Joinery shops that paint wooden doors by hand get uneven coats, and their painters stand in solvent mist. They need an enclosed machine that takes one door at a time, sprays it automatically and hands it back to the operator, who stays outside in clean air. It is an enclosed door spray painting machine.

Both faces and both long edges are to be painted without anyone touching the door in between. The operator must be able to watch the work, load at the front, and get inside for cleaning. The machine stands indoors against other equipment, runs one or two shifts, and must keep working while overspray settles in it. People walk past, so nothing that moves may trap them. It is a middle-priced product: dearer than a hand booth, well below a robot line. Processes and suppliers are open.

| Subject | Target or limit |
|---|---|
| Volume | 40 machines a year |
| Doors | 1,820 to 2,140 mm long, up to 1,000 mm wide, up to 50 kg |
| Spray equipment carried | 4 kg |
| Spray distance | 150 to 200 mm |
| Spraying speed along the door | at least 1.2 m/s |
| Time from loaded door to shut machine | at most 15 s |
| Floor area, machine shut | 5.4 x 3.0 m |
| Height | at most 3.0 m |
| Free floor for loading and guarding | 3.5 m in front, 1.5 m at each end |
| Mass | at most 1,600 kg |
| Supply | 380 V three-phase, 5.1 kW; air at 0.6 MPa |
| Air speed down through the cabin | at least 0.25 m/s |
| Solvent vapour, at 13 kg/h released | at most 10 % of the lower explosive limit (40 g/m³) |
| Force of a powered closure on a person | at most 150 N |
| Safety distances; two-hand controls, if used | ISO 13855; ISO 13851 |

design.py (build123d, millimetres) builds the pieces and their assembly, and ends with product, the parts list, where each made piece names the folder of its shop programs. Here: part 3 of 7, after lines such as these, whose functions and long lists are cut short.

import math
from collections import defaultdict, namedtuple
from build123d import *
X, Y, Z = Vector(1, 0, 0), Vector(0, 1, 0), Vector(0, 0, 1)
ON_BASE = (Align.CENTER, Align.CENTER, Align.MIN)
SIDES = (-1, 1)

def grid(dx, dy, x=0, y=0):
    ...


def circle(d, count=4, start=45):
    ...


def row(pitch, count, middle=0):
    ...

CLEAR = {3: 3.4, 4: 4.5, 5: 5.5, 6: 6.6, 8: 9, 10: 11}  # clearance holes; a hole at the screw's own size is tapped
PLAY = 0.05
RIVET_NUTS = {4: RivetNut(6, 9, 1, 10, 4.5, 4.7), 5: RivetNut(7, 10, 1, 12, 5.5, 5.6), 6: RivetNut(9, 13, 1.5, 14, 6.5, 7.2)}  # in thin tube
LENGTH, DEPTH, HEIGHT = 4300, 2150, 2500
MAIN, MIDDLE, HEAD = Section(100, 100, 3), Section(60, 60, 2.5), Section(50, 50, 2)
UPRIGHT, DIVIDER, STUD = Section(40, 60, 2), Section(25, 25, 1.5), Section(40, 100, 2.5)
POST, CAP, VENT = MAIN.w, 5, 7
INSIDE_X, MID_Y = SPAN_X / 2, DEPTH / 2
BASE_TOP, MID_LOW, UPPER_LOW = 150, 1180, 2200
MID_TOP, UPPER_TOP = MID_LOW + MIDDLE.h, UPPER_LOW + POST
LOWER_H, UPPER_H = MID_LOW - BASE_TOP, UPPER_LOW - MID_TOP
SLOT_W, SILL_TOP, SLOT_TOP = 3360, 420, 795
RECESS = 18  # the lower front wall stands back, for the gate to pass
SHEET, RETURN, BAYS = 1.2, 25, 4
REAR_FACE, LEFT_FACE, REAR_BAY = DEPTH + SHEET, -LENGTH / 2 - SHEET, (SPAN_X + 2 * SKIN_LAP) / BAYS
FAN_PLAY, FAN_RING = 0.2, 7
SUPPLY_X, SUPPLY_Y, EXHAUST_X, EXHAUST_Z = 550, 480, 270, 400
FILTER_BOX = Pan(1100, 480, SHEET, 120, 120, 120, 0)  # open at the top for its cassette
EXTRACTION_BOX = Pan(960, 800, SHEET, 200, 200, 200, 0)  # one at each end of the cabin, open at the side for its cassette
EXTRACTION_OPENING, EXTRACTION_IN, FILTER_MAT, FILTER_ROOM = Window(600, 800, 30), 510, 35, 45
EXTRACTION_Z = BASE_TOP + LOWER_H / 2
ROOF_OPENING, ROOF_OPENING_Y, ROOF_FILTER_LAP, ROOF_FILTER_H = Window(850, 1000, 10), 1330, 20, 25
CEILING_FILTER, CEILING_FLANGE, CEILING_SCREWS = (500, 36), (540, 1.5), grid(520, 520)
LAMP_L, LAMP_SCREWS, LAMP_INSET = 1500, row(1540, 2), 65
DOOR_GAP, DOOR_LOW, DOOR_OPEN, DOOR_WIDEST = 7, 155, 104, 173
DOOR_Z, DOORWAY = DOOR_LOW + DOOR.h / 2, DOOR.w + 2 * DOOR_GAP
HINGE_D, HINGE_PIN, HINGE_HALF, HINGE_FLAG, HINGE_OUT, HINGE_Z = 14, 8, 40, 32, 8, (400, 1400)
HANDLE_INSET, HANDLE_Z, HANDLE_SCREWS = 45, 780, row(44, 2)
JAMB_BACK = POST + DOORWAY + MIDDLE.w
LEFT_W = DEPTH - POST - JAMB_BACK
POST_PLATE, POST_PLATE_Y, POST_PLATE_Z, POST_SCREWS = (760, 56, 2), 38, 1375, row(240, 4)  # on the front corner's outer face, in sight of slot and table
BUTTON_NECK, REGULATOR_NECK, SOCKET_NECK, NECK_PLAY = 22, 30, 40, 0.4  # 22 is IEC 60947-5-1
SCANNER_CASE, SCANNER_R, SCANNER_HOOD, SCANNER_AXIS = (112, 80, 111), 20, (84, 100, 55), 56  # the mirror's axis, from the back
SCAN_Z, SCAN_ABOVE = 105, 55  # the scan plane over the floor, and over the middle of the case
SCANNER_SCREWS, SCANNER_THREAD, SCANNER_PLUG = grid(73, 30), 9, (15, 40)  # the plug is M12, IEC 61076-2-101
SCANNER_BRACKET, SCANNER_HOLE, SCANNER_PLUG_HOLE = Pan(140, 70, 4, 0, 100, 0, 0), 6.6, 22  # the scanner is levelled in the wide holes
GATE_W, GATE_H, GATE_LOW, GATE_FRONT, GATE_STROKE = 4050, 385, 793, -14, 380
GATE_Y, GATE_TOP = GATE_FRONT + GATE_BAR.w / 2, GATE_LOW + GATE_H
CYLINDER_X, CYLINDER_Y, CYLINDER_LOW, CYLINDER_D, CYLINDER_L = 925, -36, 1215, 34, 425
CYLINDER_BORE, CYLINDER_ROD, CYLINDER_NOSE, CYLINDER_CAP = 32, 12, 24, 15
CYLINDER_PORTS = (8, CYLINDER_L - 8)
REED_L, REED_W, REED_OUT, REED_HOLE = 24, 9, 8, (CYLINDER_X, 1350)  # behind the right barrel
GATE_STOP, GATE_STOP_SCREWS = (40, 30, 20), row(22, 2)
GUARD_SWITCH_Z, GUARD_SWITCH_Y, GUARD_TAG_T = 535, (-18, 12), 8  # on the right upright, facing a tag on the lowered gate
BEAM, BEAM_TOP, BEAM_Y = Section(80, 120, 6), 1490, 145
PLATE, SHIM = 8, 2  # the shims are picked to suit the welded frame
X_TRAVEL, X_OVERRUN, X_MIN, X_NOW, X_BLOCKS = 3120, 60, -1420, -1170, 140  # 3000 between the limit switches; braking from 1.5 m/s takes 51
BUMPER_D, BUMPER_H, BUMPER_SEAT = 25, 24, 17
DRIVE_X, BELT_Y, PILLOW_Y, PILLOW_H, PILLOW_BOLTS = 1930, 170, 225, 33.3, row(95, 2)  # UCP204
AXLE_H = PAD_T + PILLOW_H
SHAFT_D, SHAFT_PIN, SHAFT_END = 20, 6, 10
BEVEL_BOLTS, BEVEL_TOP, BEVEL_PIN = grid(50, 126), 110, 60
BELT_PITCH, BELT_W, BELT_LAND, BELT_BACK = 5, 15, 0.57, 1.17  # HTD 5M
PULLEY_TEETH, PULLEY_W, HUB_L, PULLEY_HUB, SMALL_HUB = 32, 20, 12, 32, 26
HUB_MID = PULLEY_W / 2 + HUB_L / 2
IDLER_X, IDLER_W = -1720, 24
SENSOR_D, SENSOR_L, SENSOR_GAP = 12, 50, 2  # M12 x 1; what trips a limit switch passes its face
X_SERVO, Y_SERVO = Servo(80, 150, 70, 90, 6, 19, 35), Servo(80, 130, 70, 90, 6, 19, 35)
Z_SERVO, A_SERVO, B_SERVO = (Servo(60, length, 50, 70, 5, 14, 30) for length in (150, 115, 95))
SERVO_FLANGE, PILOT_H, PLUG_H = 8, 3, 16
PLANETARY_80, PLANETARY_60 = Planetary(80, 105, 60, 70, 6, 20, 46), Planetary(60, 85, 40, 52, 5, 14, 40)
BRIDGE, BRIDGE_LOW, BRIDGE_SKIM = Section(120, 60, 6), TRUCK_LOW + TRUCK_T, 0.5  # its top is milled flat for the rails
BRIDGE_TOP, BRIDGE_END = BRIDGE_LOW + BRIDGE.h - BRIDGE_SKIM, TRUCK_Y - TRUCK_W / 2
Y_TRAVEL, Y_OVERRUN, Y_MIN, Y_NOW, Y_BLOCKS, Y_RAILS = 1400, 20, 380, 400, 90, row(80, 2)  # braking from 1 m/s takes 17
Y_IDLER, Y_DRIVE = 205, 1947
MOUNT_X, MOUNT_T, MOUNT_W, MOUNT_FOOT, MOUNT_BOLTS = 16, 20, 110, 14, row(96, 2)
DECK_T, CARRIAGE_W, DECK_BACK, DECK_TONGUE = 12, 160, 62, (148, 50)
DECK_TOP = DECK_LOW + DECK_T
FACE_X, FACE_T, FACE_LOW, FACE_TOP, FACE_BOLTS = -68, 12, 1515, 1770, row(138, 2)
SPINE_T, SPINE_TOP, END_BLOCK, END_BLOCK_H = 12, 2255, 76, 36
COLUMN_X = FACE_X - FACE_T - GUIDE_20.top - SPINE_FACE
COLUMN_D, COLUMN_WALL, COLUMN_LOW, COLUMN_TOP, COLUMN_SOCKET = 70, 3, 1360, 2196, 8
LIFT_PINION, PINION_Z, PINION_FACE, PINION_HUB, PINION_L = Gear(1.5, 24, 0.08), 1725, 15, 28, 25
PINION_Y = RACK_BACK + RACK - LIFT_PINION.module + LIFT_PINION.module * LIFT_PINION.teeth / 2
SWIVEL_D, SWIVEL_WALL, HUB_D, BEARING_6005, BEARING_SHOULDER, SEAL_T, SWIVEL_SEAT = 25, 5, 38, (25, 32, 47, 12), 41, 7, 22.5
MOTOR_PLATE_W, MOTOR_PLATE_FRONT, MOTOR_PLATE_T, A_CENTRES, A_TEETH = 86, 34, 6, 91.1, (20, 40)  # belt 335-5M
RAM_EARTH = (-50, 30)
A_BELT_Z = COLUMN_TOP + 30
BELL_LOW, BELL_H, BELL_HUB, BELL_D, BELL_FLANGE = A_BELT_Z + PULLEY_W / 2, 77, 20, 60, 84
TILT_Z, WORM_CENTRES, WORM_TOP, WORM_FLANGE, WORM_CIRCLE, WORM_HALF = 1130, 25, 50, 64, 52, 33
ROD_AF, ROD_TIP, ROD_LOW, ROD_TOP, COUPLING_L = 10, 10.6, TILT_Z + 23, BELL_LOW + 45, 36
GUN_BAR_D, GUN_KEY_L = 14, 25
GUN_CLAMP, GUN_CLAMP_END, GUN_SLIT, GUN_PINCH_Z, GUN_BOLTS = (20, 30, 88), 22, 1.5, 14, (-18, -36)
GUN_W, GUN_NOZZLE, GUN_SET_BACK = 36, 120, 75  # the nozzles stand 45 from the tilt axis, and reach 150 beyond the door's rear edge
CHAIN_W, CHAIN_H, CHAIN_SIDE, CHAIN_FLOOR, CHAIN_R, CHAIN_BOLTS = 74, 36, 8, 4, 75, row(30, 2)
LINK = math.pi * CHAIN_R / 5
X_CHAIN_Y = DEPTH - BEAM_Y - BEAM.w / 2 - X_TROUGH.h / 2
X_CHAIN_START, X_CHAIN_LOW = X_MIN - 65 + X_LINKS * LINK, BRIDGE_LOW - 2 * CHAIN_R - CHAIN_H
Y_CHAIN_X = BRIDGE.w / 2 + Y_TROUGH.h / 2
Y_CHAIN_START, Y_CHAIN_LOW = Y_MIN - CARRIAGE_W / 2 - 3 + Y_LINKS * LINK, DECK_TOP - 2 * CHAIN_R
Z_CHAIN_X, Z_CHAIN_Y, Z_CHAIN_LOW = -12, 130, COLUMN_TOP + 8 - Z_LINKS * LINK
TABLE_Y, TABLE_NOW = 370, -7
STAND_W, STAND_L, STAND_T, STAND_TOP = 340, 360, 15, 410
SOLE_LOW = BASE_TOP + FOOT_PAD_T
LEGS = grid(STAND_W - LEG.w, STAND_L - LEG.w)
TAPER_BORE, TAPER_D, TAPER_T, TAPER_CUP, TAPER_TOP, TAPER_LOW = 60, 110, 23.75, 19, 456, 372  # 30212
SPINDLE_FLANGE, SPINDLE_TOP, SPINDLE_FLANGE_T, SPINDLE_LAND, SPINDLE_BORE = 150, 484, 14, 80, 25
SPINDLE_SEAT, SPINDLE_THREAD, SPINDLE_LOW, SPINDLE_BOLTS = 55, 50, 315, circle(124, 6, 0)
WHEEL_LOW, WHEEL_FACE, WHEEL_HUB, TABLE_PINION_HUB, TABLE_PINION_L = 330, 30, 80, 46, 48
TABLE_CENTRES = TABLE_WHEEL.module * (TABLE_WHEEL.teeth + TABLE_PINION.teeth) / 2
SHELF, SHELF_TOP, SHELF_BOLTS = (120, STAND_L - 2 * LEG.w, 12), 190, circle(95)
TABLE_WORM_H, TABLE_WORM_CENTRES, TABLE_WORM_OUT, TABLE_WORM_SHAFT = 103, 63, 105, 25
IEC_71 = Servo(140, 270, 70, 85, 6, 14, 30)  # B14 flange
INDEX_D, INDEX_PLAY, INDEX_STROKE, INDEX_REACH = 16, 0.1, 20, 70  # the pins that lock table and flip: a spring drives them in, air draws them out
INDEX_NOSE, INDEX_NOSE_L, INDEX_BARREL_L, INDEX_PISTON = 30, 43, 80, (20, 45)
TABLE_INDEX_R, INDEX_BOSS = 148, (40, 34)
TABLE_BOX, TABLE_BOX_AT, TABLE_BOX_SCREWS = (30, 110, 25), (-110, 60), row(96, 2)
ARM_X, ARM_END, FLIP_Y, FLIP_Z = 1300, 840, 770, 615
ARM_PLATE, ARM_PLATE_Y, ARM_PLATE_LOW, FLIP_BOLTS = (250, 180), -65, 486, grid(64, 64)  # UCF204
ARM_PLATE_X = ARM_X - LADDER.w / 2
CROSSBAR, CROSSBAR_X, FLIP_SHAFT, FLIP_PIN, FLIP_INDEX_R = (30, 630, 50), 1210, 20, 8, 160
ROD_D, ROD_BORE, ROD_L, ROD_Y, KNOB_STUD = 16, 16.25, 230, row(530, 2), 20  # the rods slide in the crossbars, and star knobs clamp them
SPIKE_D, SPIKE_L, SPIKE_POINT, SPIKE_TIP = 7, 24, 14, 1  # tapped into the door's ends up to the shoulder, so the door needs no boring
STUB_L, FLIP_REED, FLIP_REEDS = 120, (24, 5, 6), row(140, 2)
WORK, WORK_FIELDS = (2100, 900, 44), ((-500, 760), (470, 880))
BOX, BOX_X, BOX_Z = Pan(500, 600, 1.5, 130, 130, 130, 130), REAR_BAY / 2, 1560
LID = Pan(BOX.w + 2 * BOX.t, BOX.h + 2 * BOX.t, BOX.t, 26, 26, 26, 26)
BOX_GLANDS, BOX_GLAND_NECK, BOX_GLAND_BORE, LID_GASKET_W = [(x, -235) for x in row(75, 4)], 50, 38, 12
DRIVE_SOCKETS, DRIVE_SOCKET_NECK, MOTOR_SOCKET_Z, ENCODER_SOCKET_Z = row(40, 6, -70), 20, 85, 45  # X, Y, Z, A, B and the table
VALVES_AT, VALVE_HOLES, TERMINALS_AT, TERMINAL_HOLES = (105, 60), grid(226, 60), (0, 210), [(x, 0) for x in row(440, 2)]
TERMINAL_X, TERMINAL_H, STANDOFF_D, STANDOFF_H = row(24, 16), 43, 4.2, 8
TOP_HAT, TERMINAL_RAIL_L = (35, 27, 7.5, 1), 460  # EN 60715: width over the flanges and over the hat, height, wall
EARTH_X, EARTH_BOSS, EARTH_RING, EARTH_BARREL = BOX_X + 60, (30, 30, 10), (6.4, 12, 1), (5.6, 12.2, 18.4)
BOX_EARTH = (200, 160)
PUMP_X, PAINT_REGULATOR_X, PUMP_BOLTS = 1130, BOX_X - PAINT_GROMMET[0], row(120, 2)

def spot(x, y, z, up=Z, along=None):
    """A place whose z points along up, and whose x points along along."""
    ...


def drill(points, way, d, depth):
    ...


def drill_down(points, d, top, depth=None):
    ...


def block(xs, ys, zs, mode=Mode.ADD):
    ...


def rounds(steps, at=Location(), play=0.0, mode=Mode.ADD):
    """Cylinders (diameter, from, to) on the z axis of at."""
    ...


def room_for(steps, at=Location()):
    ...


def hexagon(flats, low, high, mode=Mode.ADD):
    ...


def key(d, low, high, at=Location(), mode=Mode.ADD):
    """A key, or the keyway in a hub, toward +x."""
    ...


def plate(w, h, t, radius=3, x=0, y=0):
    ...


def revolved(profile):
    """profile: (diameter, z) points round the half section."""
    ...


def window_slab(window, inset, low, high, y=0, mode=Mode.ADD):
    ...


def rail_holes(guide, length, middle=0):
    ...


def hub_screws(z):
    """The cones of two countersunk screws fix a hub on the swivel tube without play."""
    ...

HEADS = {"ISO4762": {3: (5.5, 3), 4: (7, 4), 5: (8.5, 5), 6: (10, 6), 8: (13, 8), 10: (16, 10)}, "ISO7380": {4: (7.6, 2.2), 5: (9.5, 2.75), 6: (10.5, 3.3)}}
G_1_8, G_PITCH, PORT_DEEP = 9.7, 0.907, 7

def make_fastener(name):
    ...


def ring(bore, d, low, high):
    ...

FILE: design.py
def make_safety_scanner():
    """Its back lies on z = 0, and y is up; drawn with its lead's plug"""
    (wide, high, deep), (foot, top, hood_h), (plug_d, plug_l) = SCANNER_CASE, SCANNER_HOOD, SCANNER_PLUG
    with BuildPart() as scanner:
        Box(wide, high, deep, align=ON_BASE)
        fillet(scanner.edges().filter_by(Axis.Y).group_by(Axis.Z)[-1], SCANNER_R)
        with Locations(spot(0, high / 2, SCANNER_AXIS, Y)):
            Cone(foot / 2, top / 2, hood_h, align=ON_BASE)
        rounds([(plug_d, -plug_l, 0)])
        drill([(x, y, 0) for x, y in SCANNER_SCREWS], Z, 5, SCANNER_THREAD)
    return scanner.part


def fan_d(duct):
    return duct.d - 2 * (duct.t + FAN_PLAY)


def fan_screws(duct):
    """The mouths of a fan's tapped holes, and the way out of each."""
    return [(out * fan_d(duct) / 2 + Z * duct.fan_h / 2, out) for out in (X.rotate(Axis.Z, turn) for turn in duct.turns)]


def make_fan(duct):
    """It blows toward its finger guard, which is on top."""
    bore, h = fan_d(duct) - 2 * FAN_RING, duct.fan_h
    middle, span = (bore + duct.hub) / 4, (bore - duct.hub) / 2
    with BuildPart() as fan:
        add(ring(bore, fan_d(duct), 0, h))
        rounds([(duct.hub, 10, h)])
        with Locations(*[Rot(0, 0, turn) * Pos(middle, 0, h - 3) for turn in (0, 120, 240)]):
            Box(span + 6, 12, 6)
        with Locations(*[Rot(0, 0, 72 * k) * Pos(middle - 10, 0, h / 2 - 3) * Rot(35, 0, 0) for k in range(5)]):
            Box(span + 4, 0.24 * duct.d, 2)
        add([ring(d, d + 5, h - 3, h - 0.5) for d in range(duct.hub + 16, int(bore) - 7, 18)])
        for point, out in fan_screws(duct):
            drill([point], -out, duct.screw, FAN_RING + 2)
    return fan.part


def make_supply_filter():
    (side, deep), (flange, t) = CEILING_FILTER, CEILING_FLANGE
    with BuildPart() as cassette:
        add(plate(flange, flange, t))
        add(plate(side, side, deep, 0))
        block(row(side - 8, 2), row(side - 8, 2), (0, 22), Mode.SUBTRACT)  # the air spreads above the mat
        drill_down(CEILING_SCREWS, CLEAR[5], t)
    return cassette.part


def make_roof_filter():
    """It lies in a roof panel's opening, on its rim."""
    with BuildPart() as cassette:
        window_slab(ROOF_OPENING, -ROOF_FILTER_LAP, 0, CEILING_FLANGE[1])
        window_slab(ROOF_OPENING, 2, -ROOF_FILTER_H, 0)
    return cassette.part


def make_paint_stop(box):
    """As it stands in its box, whose open side it closes."""
    w, h, t, deep = box[:4]
    with BuildPart() as cassette:
        block((3 - w / 2, w / 2 - t), (t - h / 2, h / 2), (2.5, deep))
        block(row(w + 10, 2), (h / 2, h / 2 + 2), (-10, deep))
        for room in ((0, deep - FILTER_ROOM - FILTER_MAT), (deep - FILTER_ROOM, deep)):
            block(row(w - 26, 2), row(h - 24, 2), room, Mode.SUBTRACT)
    return cassette.part


def make_lamp():
    with BuildPart() as lamp:
        add(plate(LAMP_L + 70, 30, 2))
        with BuildSketch(Plane.YZ):
            with Locations((0, 27)):
                RectangleRounded(50, 54, 16)
        extrude(amount=LAMP_L / 2, both=True)
        drill_down([(x, 0) for x in LAMP_SCREWS], CLEAR[5], 2)
    return lamp.part


NECK_L = 14
CONTROLS = {  # what stands in front of the panel, and what lies behind its threaded neck
    "Push button": (BUTTON_NECK, [(29, 0, 9), (22, 9, 12)], [(20, -50, -NECK_L)]),
    "Two-hand button": (BUTTON_NECK, [(38, 0, 13)], [(20, -60, -NECK_L)]),  # its collar, which passes under the opened service door's window rubber
    "Stop button": (BUTTON_NECK, [(30, 0, 12), (20, 12, 20), (40, 20, 32)], [(20, -60, -NECK_L)]),
    "Gauge": (BUTTON_NECK, [(63, 0, 20), (58, 20, 23)], [(13, -30, -NECK_L)]),
    "Air inlet": (BUTTON_NECK, [(28, 0, 8), (45, 8, 110), (20, 110, 130)], [(19, -30, -NECK_L)]),
    "Exhaust silencer": (BUTTON_NECK, [(28, 0, 12), (24, 12, 70)], []),
    "Fan gland": (BUTTON_NECK, [(28, 0, 6), (24, 6, 24)], []),
    "Box gland": (BOX_GLAND_NECK, [(60, 0, 10), (54, 10, 34)], []),  # without the insert that shuts its bore round the leads
    "Airflow switch": (BUTTON_NECK, [(28, 0, 8), (80, 8, 52)], []),
    **dict.fromkeys(("Motor socket", "Encoder socket"), (DRIVE_SOCKET_NECK, [(28, 0, 4), (23, 4, 26)], [(17, -30, -NECK_L)])),
    **dict.fromkeys(("Power socket", "Signal socket"), (SOCKET_NECK, [(50, 0, 6), (42, 6, 30)], [(34, -32, -NECK_L)])),
}


def make_control(name, bore=0):
    neck, front, back = CONTROLS[name]
    with BuildPart() as control:
        rounds([*front, (neck, -NECK_L, 0), *back])
        if bore:
            rounds([(bore, -60, 60)], mode=Mode.SUBTRACT)
    return control.part


def make_two_hand_button():
    """Its cap lies deep in the collar, out of an elbow's reach."""
    with BuildPart() as button:
        add(make_control("Two-hand button"))
        rounds([(28, 3, 13)], mode=Mode.SUBTRACT)
        rounds([(22, 3, 5)])
    return button.part


def make_regulator():
    with BuildPart() as regulator:
        block(row(44, 2), row(44, 2), (-46, -SHEET))
        rounds([(REGULATOR_NECK, -SHEET, 10), (27, 10, 42)])
    return regulator.part


ROD_END, ROD_THREAD, NOSE_L = GATE_TOP - 10 - CYLINDER_LOW, 22, 16


def make_cylinder_barrel():
    with BuildPart() as barrel:
        rounds([(CYLINDER_NOSE, -NOSE_L, 0), (CYLINDER_D, 0, CYLINDER_L), (CYLINDER_D + 2, 0, CYLINDER_CAP), (CYLINDER_D + 2, CYLINDER_L - CYLINDER_CAP, CYLINDER_L), (16, CYLINDER_L, CYLINDER_L + 15)])
        rounds([(CYLINDER_BORE, CYLINDER_CAP, CYLINDER_L - CYLINDER_CAP), (CYLINDER_ROD + 0.1, -NOSE_L, CYLINDER_CAP)], mode=Mode.SUBTRACT)
        for z, way in zip(CYLINDER_PORTS, (Z, -Z)):
            drill([(-CYLINDER_D / 2 - 1, 0, z)], X, G_1_8, PORT_DEEP + 1)
            drill([(-10, 0, z)], way, 3, 8)
    return barrel.part


def make_cylinder_rod():
    top = CYLINDER_L - CYLINDER_CAP
    with BuildPart() as rod:
        rounds([(10, ROD_END, ROD_END + ROD_THREAD), (CYLINDER_ROD, ROD_END + ROD_THREAD, top), (CYLINDER_BORE - 0.1, CYLINDER_CAP + GATE_STROKE, top)])
    return rod.part


def make_index_barrel():
    """Its shoulder lies on z = 0, and its nose points down."""
    low, top = INDEX_PISTON
    with BuildPart() as barrel:
        rounds([(INDEX_NOSE, -INDEX_NOSE_L, 0), (INDEX_NOSE + 10, 0, 8), (CYLINDER_D, 8, INDEX_BARREL_L)])
        rounds([(INDEX_D - INDEX_PLAY / 2, -INDEX_NOSE_L, low), (CYLINDER_BORE, low, top + INDEX_STROKE)], mode=Mode.SUBTRACT)
    return barrel.part


def make_index_pin():
    (low, top), d, piston = INDEX_PISTON, INDEX_D - INDEX_PLAY, CYLINDER_BORE - 0.1
    return revolved([(0, -INDEX_REACH), (d - 4, -INDEX_REACH), (d, 6 - INDEX_REACH), (d, low), (piston, low), (piston, top), (0, top)])


def make_reed_switch():
    r = CYLINDER_D / 2
    with BuildPart() as switch:
        block(row(REED_W, 2), (r - 2, r + REED_OUT), row(REED_L, 2))
        rounds([(CYLINDER_D, -REED_L, REED_L)], mode=Mode.SUBTRACT)
    return switch.part


def make_reed_band():
    """It runs round the barrel and over the switch; drawn without its screw"""
    r, corner = CYLINDER_D / 2, Vector(REED_W / 2, CYLINDER_D / 2 + REED_OUT)
    touch = corner.normalized().rotate(Axis.Z, -math.degrees(math.acos(r / corner.length))) * r
    with BuildSketch() as inside:
        Circle(r)
        Polygon((0, 0), (touch.X, touch.Y), (corner.X, corner.Y), (-corner.X, corner.Y), (-touch.X, touch.Y), align=None)
    with BuildPart() as band:
        with BuildSketch():
            offset(inside.sketch, 0.4)
            add(inside.sketch, mode=Mode.SUBTRACT)
        extrude(amount=3, both=True)
    return band.part


def make_air_fitting(elbow):
    with BuildPart() as fitting:
        rounds([(G_1_8, -6, 0), (13, 0, 22), *([(9, 22, 30)] if elbow else [])])
        hexagon(13, 0, 6)
        if elbow:
            rounds([(13, 0, 22)], spot(0, 0, 14, X))
            drill([(22, 0, 14)], -X, 8, 22)
        else:
            drill_down([(0, 0)], 8, 22, 12)
        rounds([(5, -6, 14)], mode=Mode.SUBTRACT)
    return fitting.part


def rail_bar(guide, length, play=0.0):
    w, waist, h = guide.w / 2 + play, 0.365 * guide.w + play, guide.h
    half = [(w - 1, -play), (w, 1), (w, 0.45 * h), (waist, 0.58 * h), (waist, 0.68 * h), (w, 0.8 * h), (w, h + play)]
    with BuildPart() as bar:
        with BuildSketch(Plane.YZ):
            Polygon(*half, *[(-y, z) for y, z in half[::-1]], align=None)
        extrude(amount=length / 2, both=True)
    return bar.part


def make_rail(guide, length):
    with BuildPart() as rail:
        add(rail_bar(guide, length))
        with Locations(*[(x, 0, guide.h) for x in rail_holes(guide, length)]):
            CounterBoreHole(CLEAR[guide.bolt] / 2, HEADS["ISO4762"][guide.bolt][0] / 2 + 0.4, guide.sink)
    return rail.part


def block_holes(guide):
    return [(x, y, guide.top) for x, y in grid(guide.holes_l, guide.holes_w)]


def make_guide_block(guide):
    with BuildPart() as piece:
        block(row(0.65 * guide.block_l, 2), row(guide.block_w, 2), (4.5, guide.top))
        block(row(guide.block_l, 2), row(guide.block_w - 1.4, 2), (4.5, guide.top - 1.2))  # end caps and wipers
        add(rail_bar(guide, guide.block_l, 0.1), mode=Mode.SUBTRACT)
        drill(block_holes(guide), -Z, guide.bolt, guide.bolt + 1)
    return piece.part


def make_bumper():
    return revolved([(CLEAR[5], 0), (BUMPER_D, 0), (BUMPER_D, BUMPER_H), (10, BUMPER_H), (10, BUMPER_SEAT), (CLEAR[5], BUMPER_SEAT)])


def make_absorber(size):
    """The face of its cap lies on z = 0; one piece, with its plunger out"""
    neck = -size.cap - size.stroke
    with BuildPart() as absorber:
        rounds([(size.d - 3, -size.cap, 0), (0.3 * size.d, neck, -size.cap), (size.d, neck - size.length, neck)])
    return absorber.part


def make_grease_nipple():
    with BuildPart() as nipple:
        rounds([(6, -5.5, 0), (4.5, 3, 6.5), (6.5, 6.5, 10.5)])
        hexagon(7, 0, 3)
    return nipple.part


def make_table_box():
    with BuildPart() as box:
        add(plate(*TABLE_BOX))
        drill_down([(0, y) for y in TABLE_BOX_SCREWS], CLEAR[4], TABLE_BOX[2])
    return box.part


def make_sensor():
    with BuildPart() as sensor:
        rounds([(10.5, -1, 0), (SENSOR_D, 6 - SENSOR_L, -1), (9, -SENSOR_L, 6 - SENSOR_L)])
    return sensor.part


def rotor_steps(servo):
    return [(servo.shaft, 12 - servo.length, servo.reach), (servo.size / 2, 32 - servo.length, -16)]


def servo_plugs(servo):
    """Where the power lead and the encoder lead come in, from +y."""
    return [Vector(0, servo.size / 2 + PLUG_H, z - servo.length) for z in (48, 14)]


def make_servo_stator(servo):
    cap, notch = 28 - servo.length, servo.circle / math.sqrt(8) - 1.2 * servo.bolt
    with BuildPart() as stator:
        with Locations((0, 0, -servo.length)):
            add(plate(servo.size, servo.size, servo.length, 5))
        for x, y in grid(2, 2):
            block((x * notch, x * servo.size), (y * notch, y * servo.size), (-servo.length, -SERVO_FLANGE), Mode.SUBTRACT)
        add(ring(servo.size - 6, 2 * servo.size, cap - 1, cap), mode=Mode.SUBTRACT)  # the seam of the encoder's cover
        rounds([(servo.pilot, 0, PILOT_H)])
        for plug in servo_plugs(servo):
            block(row(20, 2), (servo.size / 2, plug.Y), row(18, 2, plug.Z))
        drill([(x, y, 0) for x, y in circle(servo.circle)], -Z, CLEAR[servo.bolt], SERVO_FLANGE)
        room_for(rotor_steps(servo))
    return stator.part


def make_servo_rotor(servo):
    with BuildPart() as rotor:
        rounds(rotor_steps(servo))
        key(servo.shaft, 10, servo.reach - 1)
    return rotor.part


def motor_seat(servo, z):
    """The pilot and the tapped holes of a reducer's adapter, whose face looks down at z."""
    rounds([(servo.pilot, z, z + PILOT_H + 1)], mode=Mode.SUBTRACT)
    drill([(x, y, z) for x, y in circle(servo.circle)], Z, servo.bolt, 14)


def input_steps(servo, face, end):
    return [(servo.shaft + 12, face + 8, face + servo.reach + 4), (servo.shaft, face + servo.reach + 4, end)]


def make_reducer_input(servo, face, end):
    with BuildPart() as piece:
        rounds(input_steps(servo, face, end))
        rounds([(servo.shaft, face, face + servo.reach + 1)], mode=Mode.SUBTRACT)
        key(servo.shaft, face, face + servo.reach + 1, mode=Mode.SUBTRACT)
    return piece.part


CARRIER, MESH = -30, 0.2  # where a planetary reducer's output meets its input, and the play at a reducer's teeth


def output_steps(reducer):
    return [(0.7 * reducer.size, CARRIER, -14), (reducer.shaft + 5, -14, PILOT_H), (reducer.shaft, PILOT_H, reducer.reach)]


def make_planetary_case(reducer, servo):
    with BuildPart() as case:
        rounds([(reducer.size, -reducer.length, 0), (reducer.pilot, 0, PILOT_H)])
        with Locations((0, 0, -reducer.length)):
            add(plate(servo.size, servo.size, 30, 5))
        motor_seat(servo, -reducer.length)
        drill([(x, y, 0) for x, y in circle(reducer.circle)], -Z, reducer.bolt, 12)
        room_for([*output_steps(reducer), *input_steps(servo, -reducer.length, CARRIER - MESH), (servo.shaft + 8, -reducer.length, 8 - reducer.length)])
    return case.part


def make_planetary_output(reducer):
    with BuildPart() as output:
        rounds(output_steps(reducer))
        key(reducer.shaft, 14, reducer.reach - 2)
    return output.part


BEVEL_OUTPUT = [(32, -BEVEL_PIN - 8, BEVEL_PIN + 8), (70, -30, -16)]  # on the shaft's axis; the motor stands on +y
BEVEL_INPUT_END = -BEVEL_OUTPUT[0][0] / 2 - MESH
BEVEL_MOTOR = spot(0, 0, 0, -Y, -X)


def make_bevel_case():
    with BuildPart() as neck:
        rounds([(70, -BEVEL_TOP, -40)])
        with Locations((0, 0, -BEVEL_TOP)):
            add(plate(X_SERVO.size, X_SERVO.size, 25, 5))
        motor_seat(X_SERVO, -BEVEL_TOP)
    with BuildPart() as case:
        block(row(84, 2), (-AXLE_H, AXLE_H), row(96, 2))
        block(row(72, 2), (-AXLE_H, 10 - AXLE_H), row(146, 2))
        add(BEVEL_MOTOR * neck.part)
        drill([(x, -AXLE_H, z) for x, z in BEVEL_BOLTS], Y, CLEAR[6], 10)
        room_for(BEVEL_OUTPUT)
        room_for([*input_steps(X_SERVO, -BEVEL_TOP, BEVEL_INPUT_END), (X_SERVO.shaft + 8, -BEVEL_TOP, 8 - BEVEL_TOP)], BEVEL_MOTOR)
    return case.part


def make_bevel_output():
    with BuildPart() as output:
        rounds(BEVEL_OUTPUT)
        rounds([(SHAFT_D, *BEVEL_OUTPUT[0][1:])], mode=Mode.SUBTRACT)
        drill([(20, 0, BEVEL_PIN)], -X, SHAFT_PIN, 40)
    return output.part


def pitch_r(teeth):
    return teeth * BELT_PITCH / (2 * math.pi)


def make_pulley(teeth, bore, hub=0, fixing=None):
    """The belt's middle lies on z = 0, and the hub under it."""
    land, face = pitch_r(teeth) - BELT_LAND, PULLEY_W / 2 - 1.5
    with BuildPart() as pulley:
        with BuildSketch(Plane.XY.offset(-face)):
            Circle(land)
            with PolarLocations(land - 0.6, teeth):
                Circle(1.55, mode=Mode.SUBTRACT)
        extrude(amount=2 * face)
        rounds([(2 * land + 7, face, PULLEY_W / 2), (2 * land + 7, -PULLEY_W / 2, -face)])
        if hub:
            rounds([(hub, -PULLEY_W / 2 - HUB_L, -PULLEY_W / 2)])
        if fixing == "screws":
            rounds([(BEARING_6005[1] - 1, COLUMN_TOP - SWIVEL_SEAT + BEARING_6005[3] - A_BELT_Z, -PULLEY_W / 2)])
            hub_screws(-HUB_MID)
        elif fixing == "pin":
            drill([(hub / 2, 0, -HUB_MID)], -X, SHAFT_PIN, hub)
        elif fixing == "key":
            key(bore, -PULLEY_W / 2 - HUB_L, PULLEY_W / 2, mode=Mode.SUBTRACT)
            drill([(0, 0, -HUB_MID)], Y, 5, hub)
        else:
            room_for(IDLER_HUB)
        rounds([(bore, -50, 50)], mode=Mode.SUBTRACT)
    return pulley.part


IDLER_HUB = [(16, -IDLER_W / 2, IDLER_W / 2), (26, -7, 7)]


def make_idler_hub():
    with BuildPart() as hub:
        rounds(IDLER_HUB)
        rounds([(10.1, -IDLER_W / 2, IDLER_W / 2)], mode=Mode.SUBTRACT)
    return hub.part


def make_belt(centres, teeth=(PULLEY_TEETH, PULLEY_TEETH)):
    """Drawn to the land between its teeth, and closed; the X and Y belts are open, with both ends under their clamps"""
    first, second = map(pitch_r, teeth)
    lean = math.asin((first - second) / centres)
    with BuildPart() as belt:
        with BuildSketch():
            for out, mode in ((BELT_BACK, Mode.ADD), (-BELT_LAND, Mode.SUBTRACT)):
                touch = lambda x, r, s: (x + (r + out) * math.sin(lean), s * (r + out) * math.cos(lean))
                with BuildLine():
                    Line(touch(0, first, 1), touch(centres, second, 1))
                    ThreePointArc(touch(centres, second, 1), (centres + second + out, 0), touch(centres, second, -1))
                    Line(touch(centres, second, -1), touch(0, first, -1))
                    ThreePointArc(touch(0, first, -1), (-first - out, 0), touch(0, first, 1))
                make_face(mode=mode)
        extrude(amount=BELT_W / 2, both=True)
    return belt.part


INSERT, INSERT_GRUB = [(28, -12.7, 18.3), (36, -5, 5)], 13.5  # UC204: the inner ring and its balls


def make_bearing_insert():
    with BuildPart() as insert:
        rounds(INSERT)
        rounds([(SHAFT_D, *INSERT[0][1:])], mode=Mode.SUBTRACT)
        drill([(0, 0, INSERT_GRUB)], Y, 6, 20)
    return insert.part


def make_pillow_block():
    """The shaft runs along z, and the foot lies toward -y."""
    with BuildPart() as housing:
        block(row(127, 2), (-PILLOW_H, 14 - PILLOW_H), row(38, 2))
        block(row(64, 2), (-PILLOW_H, 0), row(18, 2))
        rounds([(64, -9, 9)])
        rounds([(47, 8.5, 20), (47, -20, -8.5)], mode=Mode.SUBTRACT)
        room_for(INSERT)
        drill([(x, -PILLOW_H, 0) for x in PILLOW_BOLTS], Y, 12, 14)
    return housing.part


FLANGE_UNIT_T, FLANGE_UNIT_MID = 12, 15


def make_flange_bearing():
    with BuildPart() as housing:
        add(plate(86, 86, FLANGE_UNIT_T, 11))
        rounds([(62, FLANGE_UNIT_T, FLANGE_UNIT_MID + 9)])
        rounds([(47, 0, FLANGE_UNIT_MID - 8.5)], mode=Mode.SUBTRACT)
        room_for(INSERT, Pos(0, 0, FLANGE_UNIT_MID))
        drill_down(FLIP_BOLTS, 12, FLANGE_UNIT_T)
    return housing.part


def make_ball_bearing_ring(outer):
    """The balls are drawn as a rib on the outer ring, which runs in the inner ring's groove"""
    bore, split_d, d, width = BEARING_6005
    (low, high), groove = row(width / 4, 2, width / 2), split_d - 1
    with BuildPart() as piece:
        if outer:
            add([ring(split_d + 0.1, d, 0, width), ring(groove + 0.1, d, low + PLAY, high - PLAY)])
        else:
            add(ring(bore, split_d, 0, width))
            add(ring(groove, d, low, high), mode=Mode.SUBTRACT)
    return piece.part


TAPER_RACE = (91, 101)


def make_taper_cup():
    return revolved([(TAPER_RACE[0] + 0.1, 0), (TAPER_D, 0), (TAPER_D, TAPER_CUP), (TAPER_RACE[1] + 0.1, TAPER_CUP)])


def make_taper_cone():
    small, large = TAPER_RACE
    return revolved([(TAPER_BORE, 1.75), (small + (large - small) * 1.75 / TAPER_CUP, 1.75), (large, TAPER_CUP), (SPINDLE_LAND, TAPER_T - 2), (SPINDLE_LAND, TAPER_T), (TAPER_BORE, TAPER_T)])


def make_shaft_seal(bore, d, width):
    return revolved([(bore + 2, 0), (d, 0), (d, width), (d - 4, width), (d - 4, 2), (bore + 6, 2), (bore + 5, width - 1), (bore, width - 2)])


KM10 = (SPINDLE_THREAD, 70, 11)


def make_spindle_nut():
    bore, d, height = KM10
    with BuildPart() as piece:
        add(ring(bore, d, 0, height))
        with PolarLocations(d / 2, 4):
            Box(5, 6, height, align=ON_BASE, mode=Mode.SUBTRACT)
    return piece.part


def make_coupling():
    with BuildPart() as coupling:
        rounds([(30, -COUPLING_L / 2, -4), (26, -4, 4), (30, 4, COUPLING_L / 2)])
        rounds([(B_SERVO.shaft, 0.5, COUPLING_L / 2)], mode=Mode.SUBTRACT)
        key(B_SERVO.shaft, 0.5, COUPLING_L / 2, Rot(0, 0, 180), Mode.SUBTRACT)
        hexagon(ROD_AF + PLAY, -COUPLING_L / 2, -1, Mode.SUBTRACT)
        with Locations((0, 0, -COUPLING_L / 2)):
            Cone(ROD_AF / 2 + 1.5, ROD_AF / 2 - 0.5, 2, align=ON_BASE, mode=Mode.SUBTRACT)
    return coupling.part


WORM_INPUT, WORM_OUTPUT = [(15, -24, WORM_TOP - 2), (20 - 2 * MESH, -14, 14)], [(22, -WORM_HALF, WORM_HALF), (30, -7, 7)]
WORM_HOLES = [(x, y - WORM_CENTRES, WORM_TOP) for x, y in circle(WORM_CIRCLE)]


def make_worm_case():
    with BuildPart() as case:
        with BuildSketch(Plane.YZ):
            with Locations((-8, 1)):
                RectangleRounded(76, 66, 10)
        extrude(amount=21, both=True)
        rounds([(44, -24, 24)], spot(0, 0, 0, X))
        rounds([(34, 30, WORM_TOP - 9), (WORM_FLANGE, WORM_TOP - 9, WORM_TOP)], Pos(0, -WORM_CENTRES))
        room_for([*WORM_INPUT, (14, 0, WORM_TOP)], Pos(0, -WORM_CENTRES))
        room_for(WORM_OUTPUT, spot(0, 0, 0, X))
        drill(WORM_HOLES, -Z, 5, 9)
    return case.part


def make_worm_input():
    with BuildPart() as worm:
        rounds(WORM_INPUT)
        hexagon(ROD_AF + PLAY, ROD_LOW - TILT_Z, WORM_TOP, Mode.SUBTRACT)
        with Locations((0, 0, WORM_INPUT[0][2] - 2)):
            Cone(ROD_AF / 2 - 0.5, ROD_AF / 2 + 1.5, 2, align=ON_BASE, mode=Mode.SUBTRACT)
    return worm.part


def make_worm_output():
    with BuildPart() as output:
        rounds(WORM_OUTPUT)
        rounds([(GUN_BAR_D, -WORM_HALF, WORM_HALF)], mode=Mode.SUBTRACT)
        key(GUN_BAR_D, -WORM_HALF, WORM_HALF, mode=Mode.SUBTRACT)
    return output.part


GUN_PORTS, GUN_NIPPLE = (-4, -52, 22), 34  # atomising air, paint, trigger air


def make_spray_gun():
    cap = 14 - GUN_NOZZLE
    with BuildPart() as gun:
        with Locations((0, 0, -64)):
            add(plate(GUN_W, GUN_W, 74, 4))
        rounds([(33, 10, 34), (14, 34, 42), (20, 42, 52), (24, -80, -64), (36, cap + 6, -80), (26, cap, cap + 6), (5, cap - 3, cap)])
        for s in SIDES:
            block((s * 8, s * 12), row(8, 2), (-GUN_NOZZLE, cap))  # the air cap's horns
        for z in GUN_PORTS:
            rounds([(13, 0, GUN_NIPPLE - 8), (10, 0, GUN_NIPPLE)], spot(0, 0, z, Y))
        drill([(GUN_W / 2, 0, z) for z in GUN_BOLTS], -X, CLEAR[5], GUN_W)
    return gun.part


TABLE_MOTOR = spot(TABLE_WORM_OUT, -TABLE_WORM_CENTRES, TABLE_WORM_H / 2, -X, Y)
TABLE_ROTOR = [(IEC_71.shaft, 20 - IEC_71.length, TABLE_WORM_OUT + 55), (75, -170, -40), (32 - 2 * MESH, TABLE_WORM_OUT - 25, TABLE_WORM_OUT + 25)]
TABLE_PINION_LOW = WHEEL_LOW + WHEEL_FACE + 2 - TABLE_PINION_L - SHELF_TOP
TABLE_OUTPUT = [(35, 10, TABLE_PINION_LOW), (94, 38, 65), (TABLE_WORM_SHAFT, TABLE_PINION_LOW, TABLE_PINION_LOW + TABLE_PINION_L)]
TABLE_TERMINALS = Vector(TABLE_WORM_OUT + 90, 52 - TABLE_WORM_CENTRES, TABLE_WORM_H / 2 + 98)


def make_table_gearmotor():
    d, length = IEC_71.size, IEC_71.length
    with BuildPart() as unit:
        with BuildSketch():
            with Locations((0, -16)):
                RectangleRounded(144, 176, 30)
        extrude(amount=TABLE_WORM_H)
        rounds([(70, 0, 45), (d - 20, -22, 10), (d - 24, -190, -22), (d, -length, -190)], TABLE_MOTOR)
        with Locations(*[TABLE_MOTOR * Rot(0, 0, 22.5 * k) * Pos(d / 2 - 8, 0, -108) for k in range(16)]):
            Box(14, 3, 164)
        block(row(100, 2, TABLE_TERMINALS.X), (TABLE_TERMINALS.Y - 104, TABLE_TERMINALS.Y), (TABLE_WORM_H / 2 + 40, TABLE_TERMINALS.Z + 22))
        room_for([*TABLE_ROTOR, (d - 50, -length, 20 - length)], TABLE_MOTOR)  # open at the fan's cowl
        room_for(TABLE_OUTPUT)
        drill([(x, y, 0) for x, y in SHELF_BOLTS], Z, 8, 16)
    return unit.part


def make_table_rotor():
    with BuildPart() as rotor:
        rounds(TABLE_ROTOR)
    return rotor.part


def make_table_output():
    with BuildPart() as output:
        rounds(TABLE_OUTPUT)
        key(TABLE_WORM_SHAFT, TABLE_PINION_LOW + 4, TABLE_PINION_LOW + TABLE_PINION_L - 4)
    return output.part


FLIP_REACH = ARM_PLATE_X - CROSSBAR_X + CROSSBAR[0] / 2
FLIP_OUTPUT, ACTUATOR = [(FLIP_SHAFT, -70, FLIP_REACH), (36, -52, -24)], (230, 92, 76)
ACTUATOR_PORTS = [(x, 15, -ACTUATOR[2]) for x in row(140, 2)]
REED_GROOVE = Pos(0, (FLIP_REED[1] - ACTUATOR[1]) / 2, -(ACTUATOR[2] + FLIP_REED[2]) / 2)


def make_flip_actuator():
    long, high, thick = ACTUATOR
    with BuildPart() as body:
        block(row(long - 40, 2), row(high, 2), (-thick, 0))
        block(row(long, 2), row(high - 12, 2), (2 - thick, -2))
        rounds([(14, -long / 2 - 14, long / 2 + 14), (21, -long / 2 - 5, long / 2 + 5)], spot(0, -15, -thick / 2, X))  # two absorbers with lock nuts, which also set its stops
        room_for(FLIP_OUTPUT)
        with Locations(REED_GROOVE):
            Box(long - 40, *FLIP_REED[1:], align=ON_BASE, mode=Mode.SUBTRACT)
        drill([(x, y, 0) for x, y in FLIP_BOLTS], -Z, 10, 16)
        drill(ACTUATOR_PORTS, Z, G_1_8, PORT_DEEP + 1)
    return body.part


def make_flip_shaft():
    with BuildPart() as shaft:
        rounds(FLIP_OUTPUT)
        drill([(0, FLIP_SHAFT, ARM_PLATE_X - CROSSBAR_X)], -Y, FLIP_PIN, 2 * FLIP_SHAFT)
    return shaft.part


def make_door_leaf():
    long, wide, thick = WORK
    with BuildPart() as leaf:
        Box(*WORK)
        for s in SIDES:
            for middle, length in WORK_FIELDS:
                block(row(length, 2, middle), row(wide - 280, 2), (s * thick / 2, s * (thick / 2 - 8)), Mode.SUBTRACT)
                block(row(length - 80, 2, middle), row(wide - 360, 2), (0, s * (thick / 2 - 2)))
            drill([(s * long / 2, y, 0) for y in ROD_Y], -s * X, SPIKE_D, SPIKE_L)  # what the spikes press aside
    return leaf.part


def chain_floor():
    block((0, LINK), row(CHAIN_W, 2), (0, CHAIN_FLOOR))
    block((2, 12), row(CHAIN_W, 2), (CHAIN_H - CHAIN_FLOOR, CHAIN_H))
    drill_down([(LINK / 2, y) for y in CHAIN_BOLTS], CLEAR[5], CHAIN_FLOOR)


def chain_spot(links, along):
    """The middle of the chain, so many links from its fixed end."""
    bent = max(along - links, 0) * LINK / CHAIN_R
    return Pos(min(along, links) * LINK, 0, CHAIN_H / 2 + CHAIN_R) * Rot(0, -math.degrees(bent), 0) * Pos(0, 0, -CHAIN_R)


def make_energy_chain(links):
    """As it lies at the near end of the travel; the run that pays out is among the cables"""
    inside, half = CHAIN_W / 2 - CHAIN_SIDE, CHAIN_H / 2
    with BuildPart() as chain:
        for s in SIDES:
            with BuildSketch(Plane.XZ.offset(s * (inside + 3))):
                with Locations((links * LINK, half + CHAIN_R)):
                    Circle(CHAIN_R + half)
                    Circle(CHAIN_R - half, mode=Mode.SUBTRACT)
                    Rectangle(2 * CHAIN_R, 4 * CHAIN_R, align=(Align.MIN, Align.CENTER), mode=Mode.INTERSECT)
                Rectangle(links * LINK, CHAIN_H, align=Align.MIN)
            extrude(amount=3, both=True)
        with Locations(*[chain_spot(links, k) * spot(0, s * (inside + 6), 0, s * Y) for k in range(1, links + 5) for s in SIDES]):
            Cylinder(half - 2, CHAIN_SIDE - 6, align=ON_BASE)
        with Locations(*[chain_spot(links, k + 0.5) * Pos(0, 0, s * (half - 2.5)) for k in range(1, links + 5) for s in SIDES]):
            Box(16, 2 * inside + 2, 3)
        chain_floor()
    return chain.part


def make_chain_end():
    with BuildPart() as link:
        for s in SIDES:
            block((0, LINK), (s * CHAIN_W / 2, s * (CHAIN_W / 2 - CHAIN_SIDE)), (0, CHAIN_H))
        chain_floor()
    return link.part


def make_terminal_rail():
    flanges, hat, height, t = TOP_HAT
    with BuildPart() as rail:
        block(row(TERMINAL_RAIL_L, 2), row(hat, 2), (0, height))
        block(row(TERMINAL_RAIL_L, 2), row(flanges, 2), (height - t, height))
        block(row(TERMINAL_RAIL_L, 2), row(hat - 2 * t, 2), (t, height), Mode.SUBTRACT)
        drill_down(TERMINAL_HOLES, CLEAR[3], t)
    return rail.part


def make_terminal_block():
    flanges, hat, height, t = TOP_HAT
    with BuildPart() as piece:
        block(row(23, 2), row(48, 2), (height - 3, TERMINAL_H))
        block(row(23, 2), row(flanges, 2), (height - t, height), Mode.SUBTRACT)  # its foot clips under the rail's flanges
        block(row(23, 2), row(flanges - 2, 2), (0, height), Mode.SUBTRACT)
    return piece.part


def make_earth_stud():
    return revolved([(0, 0), (6, 0), (6, 11.4), (4.8, 12), (0, 12)])


def make_earth_lug():
    (hole, d, t), (barrel, start, end) = EARTH_RING, EARTH_BARREL
    with BuildPart() as lug:
        rounds([(d, 0, t)])
        block((0, start + 0.6), row(0.85 * barrel, 2), (0, t))
        rounds([(barrel, start, end)], spot(0, 0, barrel / 2, X))
        drill([(start, 0, barrel / 2)], X, barrel - 2 * t, end)
        drill_down([(0, 0)], hole, t)
    return lug.part


VALVE_X, DOUBLE_VALVES, VALVE_FEED = row(26, 7, -12), 2, 92  # gate and flip with two coils each, flip locks, table lock, first gun, second gun, spray air


def make_valve_island():
    with BuildPart() as island:
        add(plate(240, 74, 3))
        block(row(206, 2), row(60, 2), (3, 26))
        for k, x in enumerate(VALVE_X):
            block(row(22, 2, x), (-34, 30), (26, 58))
            for coil in ((30, 66), (-70, -34))[:1 + (k < DOUBLE_VALVES)]:
                block(row(20, 2, x), coil, (28, 60))
        drill_down(VALVE_HOLES, CLEAR[3], 3)
    return island.part


def make_lid_gasket():
    """As the box's rim squeezes it into the lid."""
    with BuildPart() as gasket:
        block(row(BOX.w, 2), row(BOX.h, 2), (LID.t, 2 * LID.t))
        block(row(BOX.w - 2 * LID_GASKET_W, 2), row(BOX.h - 2 * LID_GASKET_W, 2), (LID.t, 2 * LID.t), Mode.SUBTRACT)
        chamfer(gasket.faces().sort_by(Axis.Z)[0].outer_wire().edges(), 1)
    return gasket.part


PUMP_AXIS, PUMP_D = (-120, 80), 120


def make_pump():
    down, out = PUMP_AXIS
    with BuildPart() as pump:
        add(plate(150, 50, 4))
        block(row(60, 2), (down - 30, 10), (0, 4))
        block(row(50, 2), row(60, 2, down), (4, out))
        rounds([(70, -45, 45), (PUMP_D, -80, -45), (PUMP_D, 45, 80)], spot(0, down, out, X))
        for s in SIDES:
            rounds([(26, -80, 80)], spot(0, down + s * (PUMP_D / 2 + 8), out, X))
        drill_down([(x, 0) for x in PUMP_BOLTS], CLEAR[6], 4)
    return pump.part


PAINT_HEAD, PAINT_BOWL_L = (90, 50), 220


def make_paint_regulator():
    (wide, high), out = PAINT_HEAD, PUMP_AXIS[1]
    with BuildPart() as regulator:
        add(plate(150, high, 4))
        block(row(high, 2), row(high, 2), (4, out))
        block(row(wide, 2), row(high, 2), row(high, 2, out))
        rounds([(70, high / 2, PAINT_BOWL_L)], spot(0, 0, out, -Y))  # surge chamber and filter
        rounds([(high, out, out + 55), (20, out + 55, out + 85)])
        drill_down([(x, 0) for x in PUMP_BOLTS], CLEAR[6], 4)
    return regulator.part


# Where the copies stand, what joins them, and the order in which they are fitted

COPIES, JOINS, FASTENERS = defaultdict(list), [], {}
KINDS = {"ISO4762": "Cap screw", "ISO7380": "Button screw", "ISO10642": "Countersunk screw", "ISO4026": "Set screw", "TAPPING": "Tapping screw",
         "ISO2338": "Pin", "ISO4032": "Nut", "ISO4035": "Thin nut", "ISO7040": "Locking nut", "ISO7089": "Washer"}

TABLE_AXIS = Pos(0, TABLE_Y)
TABLE = TABLE_AXIS * Rot(0, 0, TABLE_NOW)
FLIP = TABLE * Pos(0, FLIP_Y, FLIP_Z)
GANTRY = Pos(X_NOW, 0)

CARRIAGE = GANTRY * Pos(0, Y_NOW)
RAM = CARRIAGE * Pos(COLUMN_X, 0)
WRIST = RAM * Pos(0, -WORM_CENTRES, TILT_Z)
GUNS = WRIST * Pos(0, 0, GUN_SET_BACK)
HINGE = Pos(-LENGTH / 2 - HINGE_OUT, POST + DOOR_GAP / 2)
JUNCTION = spot(BOX_X, REAR_FACE, BOX_Z, Y, -X)
OPERATOR = spot(LEFT_FACE, JAMB_BACK + LEFT_W / 2, MID_TOP + UPPER_H / 2, X, Y)
BEVEL = spot(DRIVE_X, MID_Y, BEAM_TOP + AXLE_H, -Y, X)
X_MOTOR = BEVEL * BEVEL_MOTOR * Pos(0, 0, -BEVEL_TOP)
Y_REDUCER = GANTRY * spot(MOUNT_X + MOUNT_T, Y_DRIVE, BRIDGE_TOP + AXLE_H, -X, -Y)
Z_REDUCER = CARRIAGE * spot(FACE_X, PINION_Y, PINION_Z, -X, -Y)
A_REDUCER = RAM * Pos(-A_CENTRES, 0, COLUMN_TOP)
Y_MOTOR, Z_MOTOR, A_MOTOR = (at * Pos(0, 0, -size.length) for at, size in ((Y_REDUCER, PLANETARY_80), (Z_REDUCER, PLANETARY_60), (A_REDUCER, PLANETARY_60)))
B_MOTOR = RAM * spot(0, 0, BELL_LOW + BELL_H, -Z, -X)
GEARMOTOR = TABLE_AXIS * Pos(TABLE_CENTRES, 0, SHELF_TOP)
ACTUATOR_AT = FLIP * spot(ARM_PLATE_X, 0, 0, -X, Y)
FLIP_PORTS = [ACTUATOR_AT * spot(*port, -Z, Y) for port in ACTUATOR_PORTS]
X_CHAIN, X_CHAIN_END = spot(X_CHAIN_START, X_CHAIN_Y, X_CHAIN_LOW, Z, -X), GANTRY * spot(-LINK / 2, X_CHAIN_Y, BRIDGE_LOW, -Z, X)
Y_CHAIN, Y_CHAIN_END = GANTRY * spot(Y_CHAIN_X, Y_CHAIN_START, Y_CHAIN_LOW, Z, -Y), CARRIAGE * spot(Y_CHAIN_X, -CARRIAGE_W / 2, DECK_TOP, Z, Y)
Z_CHAIN, Z_CHAIN_END = CARRIAGE * spot(Z_CHAIN_X, Z_CHAIN_Y, Z_CHAIN_LOW, -X, Z), RAM * spot(-END_BLOCK / 2, Z_CHAIN_Y, COLUMN_TOP, X, -Z)
EARTH = spot(EARTH_X, DEPTH - MIDDLE.w - EARTH_BOSS[2], MID_LOW + MIDDLE.h / 2, -Y, Z)
PUMP, PAINT_REGULATOR = (spot(x, DEPTH + RIVET_NUTS[6].head, MID_LOW + MIDDLE.h / 2, Y, -X) for x in (PUMP_X, PAINT_REGULATOR_X))
LID_AT = JUNCTION * spot(0, 0, BOX.left + 2 * LID.t, -Z)
EARTH_LUGS = [EARTH, EARTH * Pos(0, 0, EARTH_RING[2]) * Rot(0, 0, 90), JUNCTION * spot(*BOX_EARTH, BOX.t, Z, -X), RAM * spot(*RAM_EARTH, COLUMN_TOP + MOTOR_PLATE_T, Z, Y),
              LID_AT * spot(BOX_EARTH[0], -BOX_EARTH[1], LID.t, Z, -X)]
DOOR_SWITCH = Pos(-LENGTH / 2, POST + DOORWAY - RIVET_NUTS[4].head, HANDLE_Z)
GATE_SWITCH = spot(SLOT_W / 2 - RIVET_NUTS[4].head, RECESS + UPRIGHT.w / 2, GUARD_SWITCH_Z, -X, Z)
POST_CONTROLS = spot(-LENGTH / 2, POST_PLATE_Y, POST_PLATE_Z, -X, Z)
SCANNER_BRACKETS = [spot(-(LENGTH + SCANNER_BRACKET.w) / 2, POST / 2, SCAN_Z - SCAN_ABOVE, -Y, -X), spot((LENGTH - POST) / 2, DEPTH + SCANNER_BRACKET.w / 2, SCAN_Z - SCAN_ABOVE, X, Y)]
SCANNERS = [at * spot(0, 0, SCANNER_BRACKET.t, Z, s * X) for at, s in zip(SCANNER_BRACKETS, SIDES)]  # one looks over the front, the other over the right end
TABLE_INDEX = TABLE_AXIS * spot(0, TABLE_INDEX_R, STAND_TOP - STAND_T, -Z, -X)
FLIP_INDEXES = [FLIP * spot(s * ARM_PLATE_X, -FLIP_INDEX_R, 0, s * X, s * Y) for s in SIDES]
INDEX_REED = Pos(0, 0, sum(INDEX_PISTON) / 2)
TABLE_BOX_PLACE = TABLE * Pos(*TABLE_BOX_AT, SPINDLE_TOP + PLATE)
EXHAUST = spot(0, REAR_FACE + FILTER_BOX.left, EXHAUST_Z, -Y, X)
CYLINDERS = [Pos(s * CYLINDER_X, CYLINDER_Y, CYLINDER_LOW) for s in SIDES]
GATE_STOPS = [Pos(s * (SLOT_W + UPRIGHT.h) / 2, RECESS - RIVET_NUTS[5].head, GATE_LOW - GATE_STROKE - GATE_STOP[2] / 2) for s in SIDES]
COLLARS = [*(Pos(s * SUPPLY_X, SUPPLY_Y, HEIGHT) for s in SIDES), *(spot(s * EXHAUST_X, REAR_FACE + FILTER_BOX.left, EXHAUST_Z, Y, -X) for s in SIDES)]
EXTRACTIONS = [spot(LEFT_FACE - EXTRACTION_BOX.left, DEPTH - EXTRACTION_IN, EXTRACTION_Z, X, -Z), spot(LENGTH / 2 - EXTRACTION_IN, REAR_FACE + EXTRACTION_BOX.left, EXTRACTION_Z, -Y, -Z)]
EXTRACTION_COLLARS = [at * spot(0, 0, 0, -Z, -Y) for at in EXTRACTIONS]
SOLES = [TABLE_AXIS * spot(x, y, SOLE_LOW, Z, X * math.copysign(1, y)) for x, y in LEGS]
FRONT_AND_REAR = ((lambda y: y, 1), (lambda y: DEPTH - y, -1))  # a distance from the long wall, and the way into the cabin


def place(body, name, *spots):
    """Adds copies of a piece to a body, and gives their names."""
    COPIES[name] += [(body, at) for at in spots]
    return [f"{name}-{k + 1}" for k in range(len(COPIES[name]) - len(spots), len(COPIES[name]))]


def copies(name, part=None):
    part = part or make_fastener(FASTENERS[name])
    return [at * part for body, at in COPIES[name]]


def where(copy):
    name, number = copy.rsplit("-", 1)
    return COPIES[name][int(number) - 1][1]


def heading(at, way=Z):
    return (at * Pos(way)).position - at.position


def join(kind, these, *others):
    """Joins every one of these to every one of the others."""
    JOINS.extend([a, b, kind] for a in these for names in others for b in names)


def join_pairs(kind, these, those):
    JOINS.extend([a, b, kind] for a, b in zip(these, those))


def put(names, way, travel=100):
    return [{"put": names, "from": [round(v, 4) for v in way], "travel": travel}]


def along(names, *moves):
    """They come in by several straight moves, given from their place outward."""
    return [{"put": names, "path": [[round(v, 3) for v in move] for move in moves]}]


def in_turn(names, way, travel=100):
    return [step for name in names for step in put([name], way, travel)]


def on_axis(names, sign=1, travel=60):
    """Each copy comes in along its own z."""
    ways = defaultdict(list)
    for name in names:
        ways[tuple(round(v, 4) for v in heading(where(name)) * sign)].append(name)
    return [step for way, group in ways.items() for step in put(group, way, travel)]


def group(name, steps, *moves):
    return [{"group": name, "steps": steps}, *along([f"@{name}"], *moves)]


def fasteners(body, size, *spots):
    standard, thread = size.split()
    FASTENERS[f"{KINDS[standard]} {thread}"] = size
    return place(body, f"{KINDS[standard]} {thread}", *spots)


def screw(body, size, at, points, z=0.0, up=Z):
    """Screws or nuts whose bearing faces lie at z over the points of at; on the gantry and the table, screws go in with thread locker."""
    return on_axis(fasteners(body, size, *[at * spot(*p, *[z] * (len(p) == 2), up=up) for p in points]), travel=90)


def cross_screw(body, at, z):
    return [step for s in SIDES for step in screw(body, "ISO10642 M5x12", at, [(0, s * HUB_D / 2, z)], up=s * Y)]


def pin(body, size, at, hub, shaft):
    """A cross pin along x through the origin of at."""
    name = fasteners(body, size, at * spot(-float(size.split("x")[1]) / 2, 0, 0, X))
    join("press", name, hub, shaft)
    return on_axis(name)


def lock_nut(body, d, *spots):
    return on_axis(place(body, f"Lock nut M{d}", *spots), travel=70)


def rivet_nuts(d, tube_name, *seats):
    """seats: where the parts lie on the nuts' heads."""
    nuts = place("cabin", f"Rivet nut M{d}", *[at * Pos(0, 0, -RIVET_NUTS[d].head) for at in seats])
    join("crimp", nuts, tube_name)
    return on_axis(nuts)


def lamp_spot(y):
    return spot(0, y(LAMP_INSET), UPPER_LOW - RIVET_NUTS[5].head, -Z)


def standing(x, y, z):
    return spot(x, y, z, -X, Z)


def crosswise(x, y, z):
    return spot(x, y, z, Z, Y)


def wall(x, y, low, pan, inward):
    return spot(x, y, low + pan.h / 2, inward, Z.cross(inward))


def glaze(body, name, spots):
    gaskets, panes = place(body, f"{name} gasket", *spots), place(body, f"{name} glass", *spots)
    return [{"put": gaskets, "in_place": "wound"}, *on_axis(panes, -1)]  # the rubber is worked onto the opening's edge


def bond_pane(body, name, at, frame, *moves):
    edging, pane = place(body, f"{name} edging", at), place(body, f"{name} pane", at)
    join("glue", edging, frame)
    return group(edging[0], [*put(pane, Z), {"put": edging, "in_place": "wound"}], *moves)  # stretched round the pane
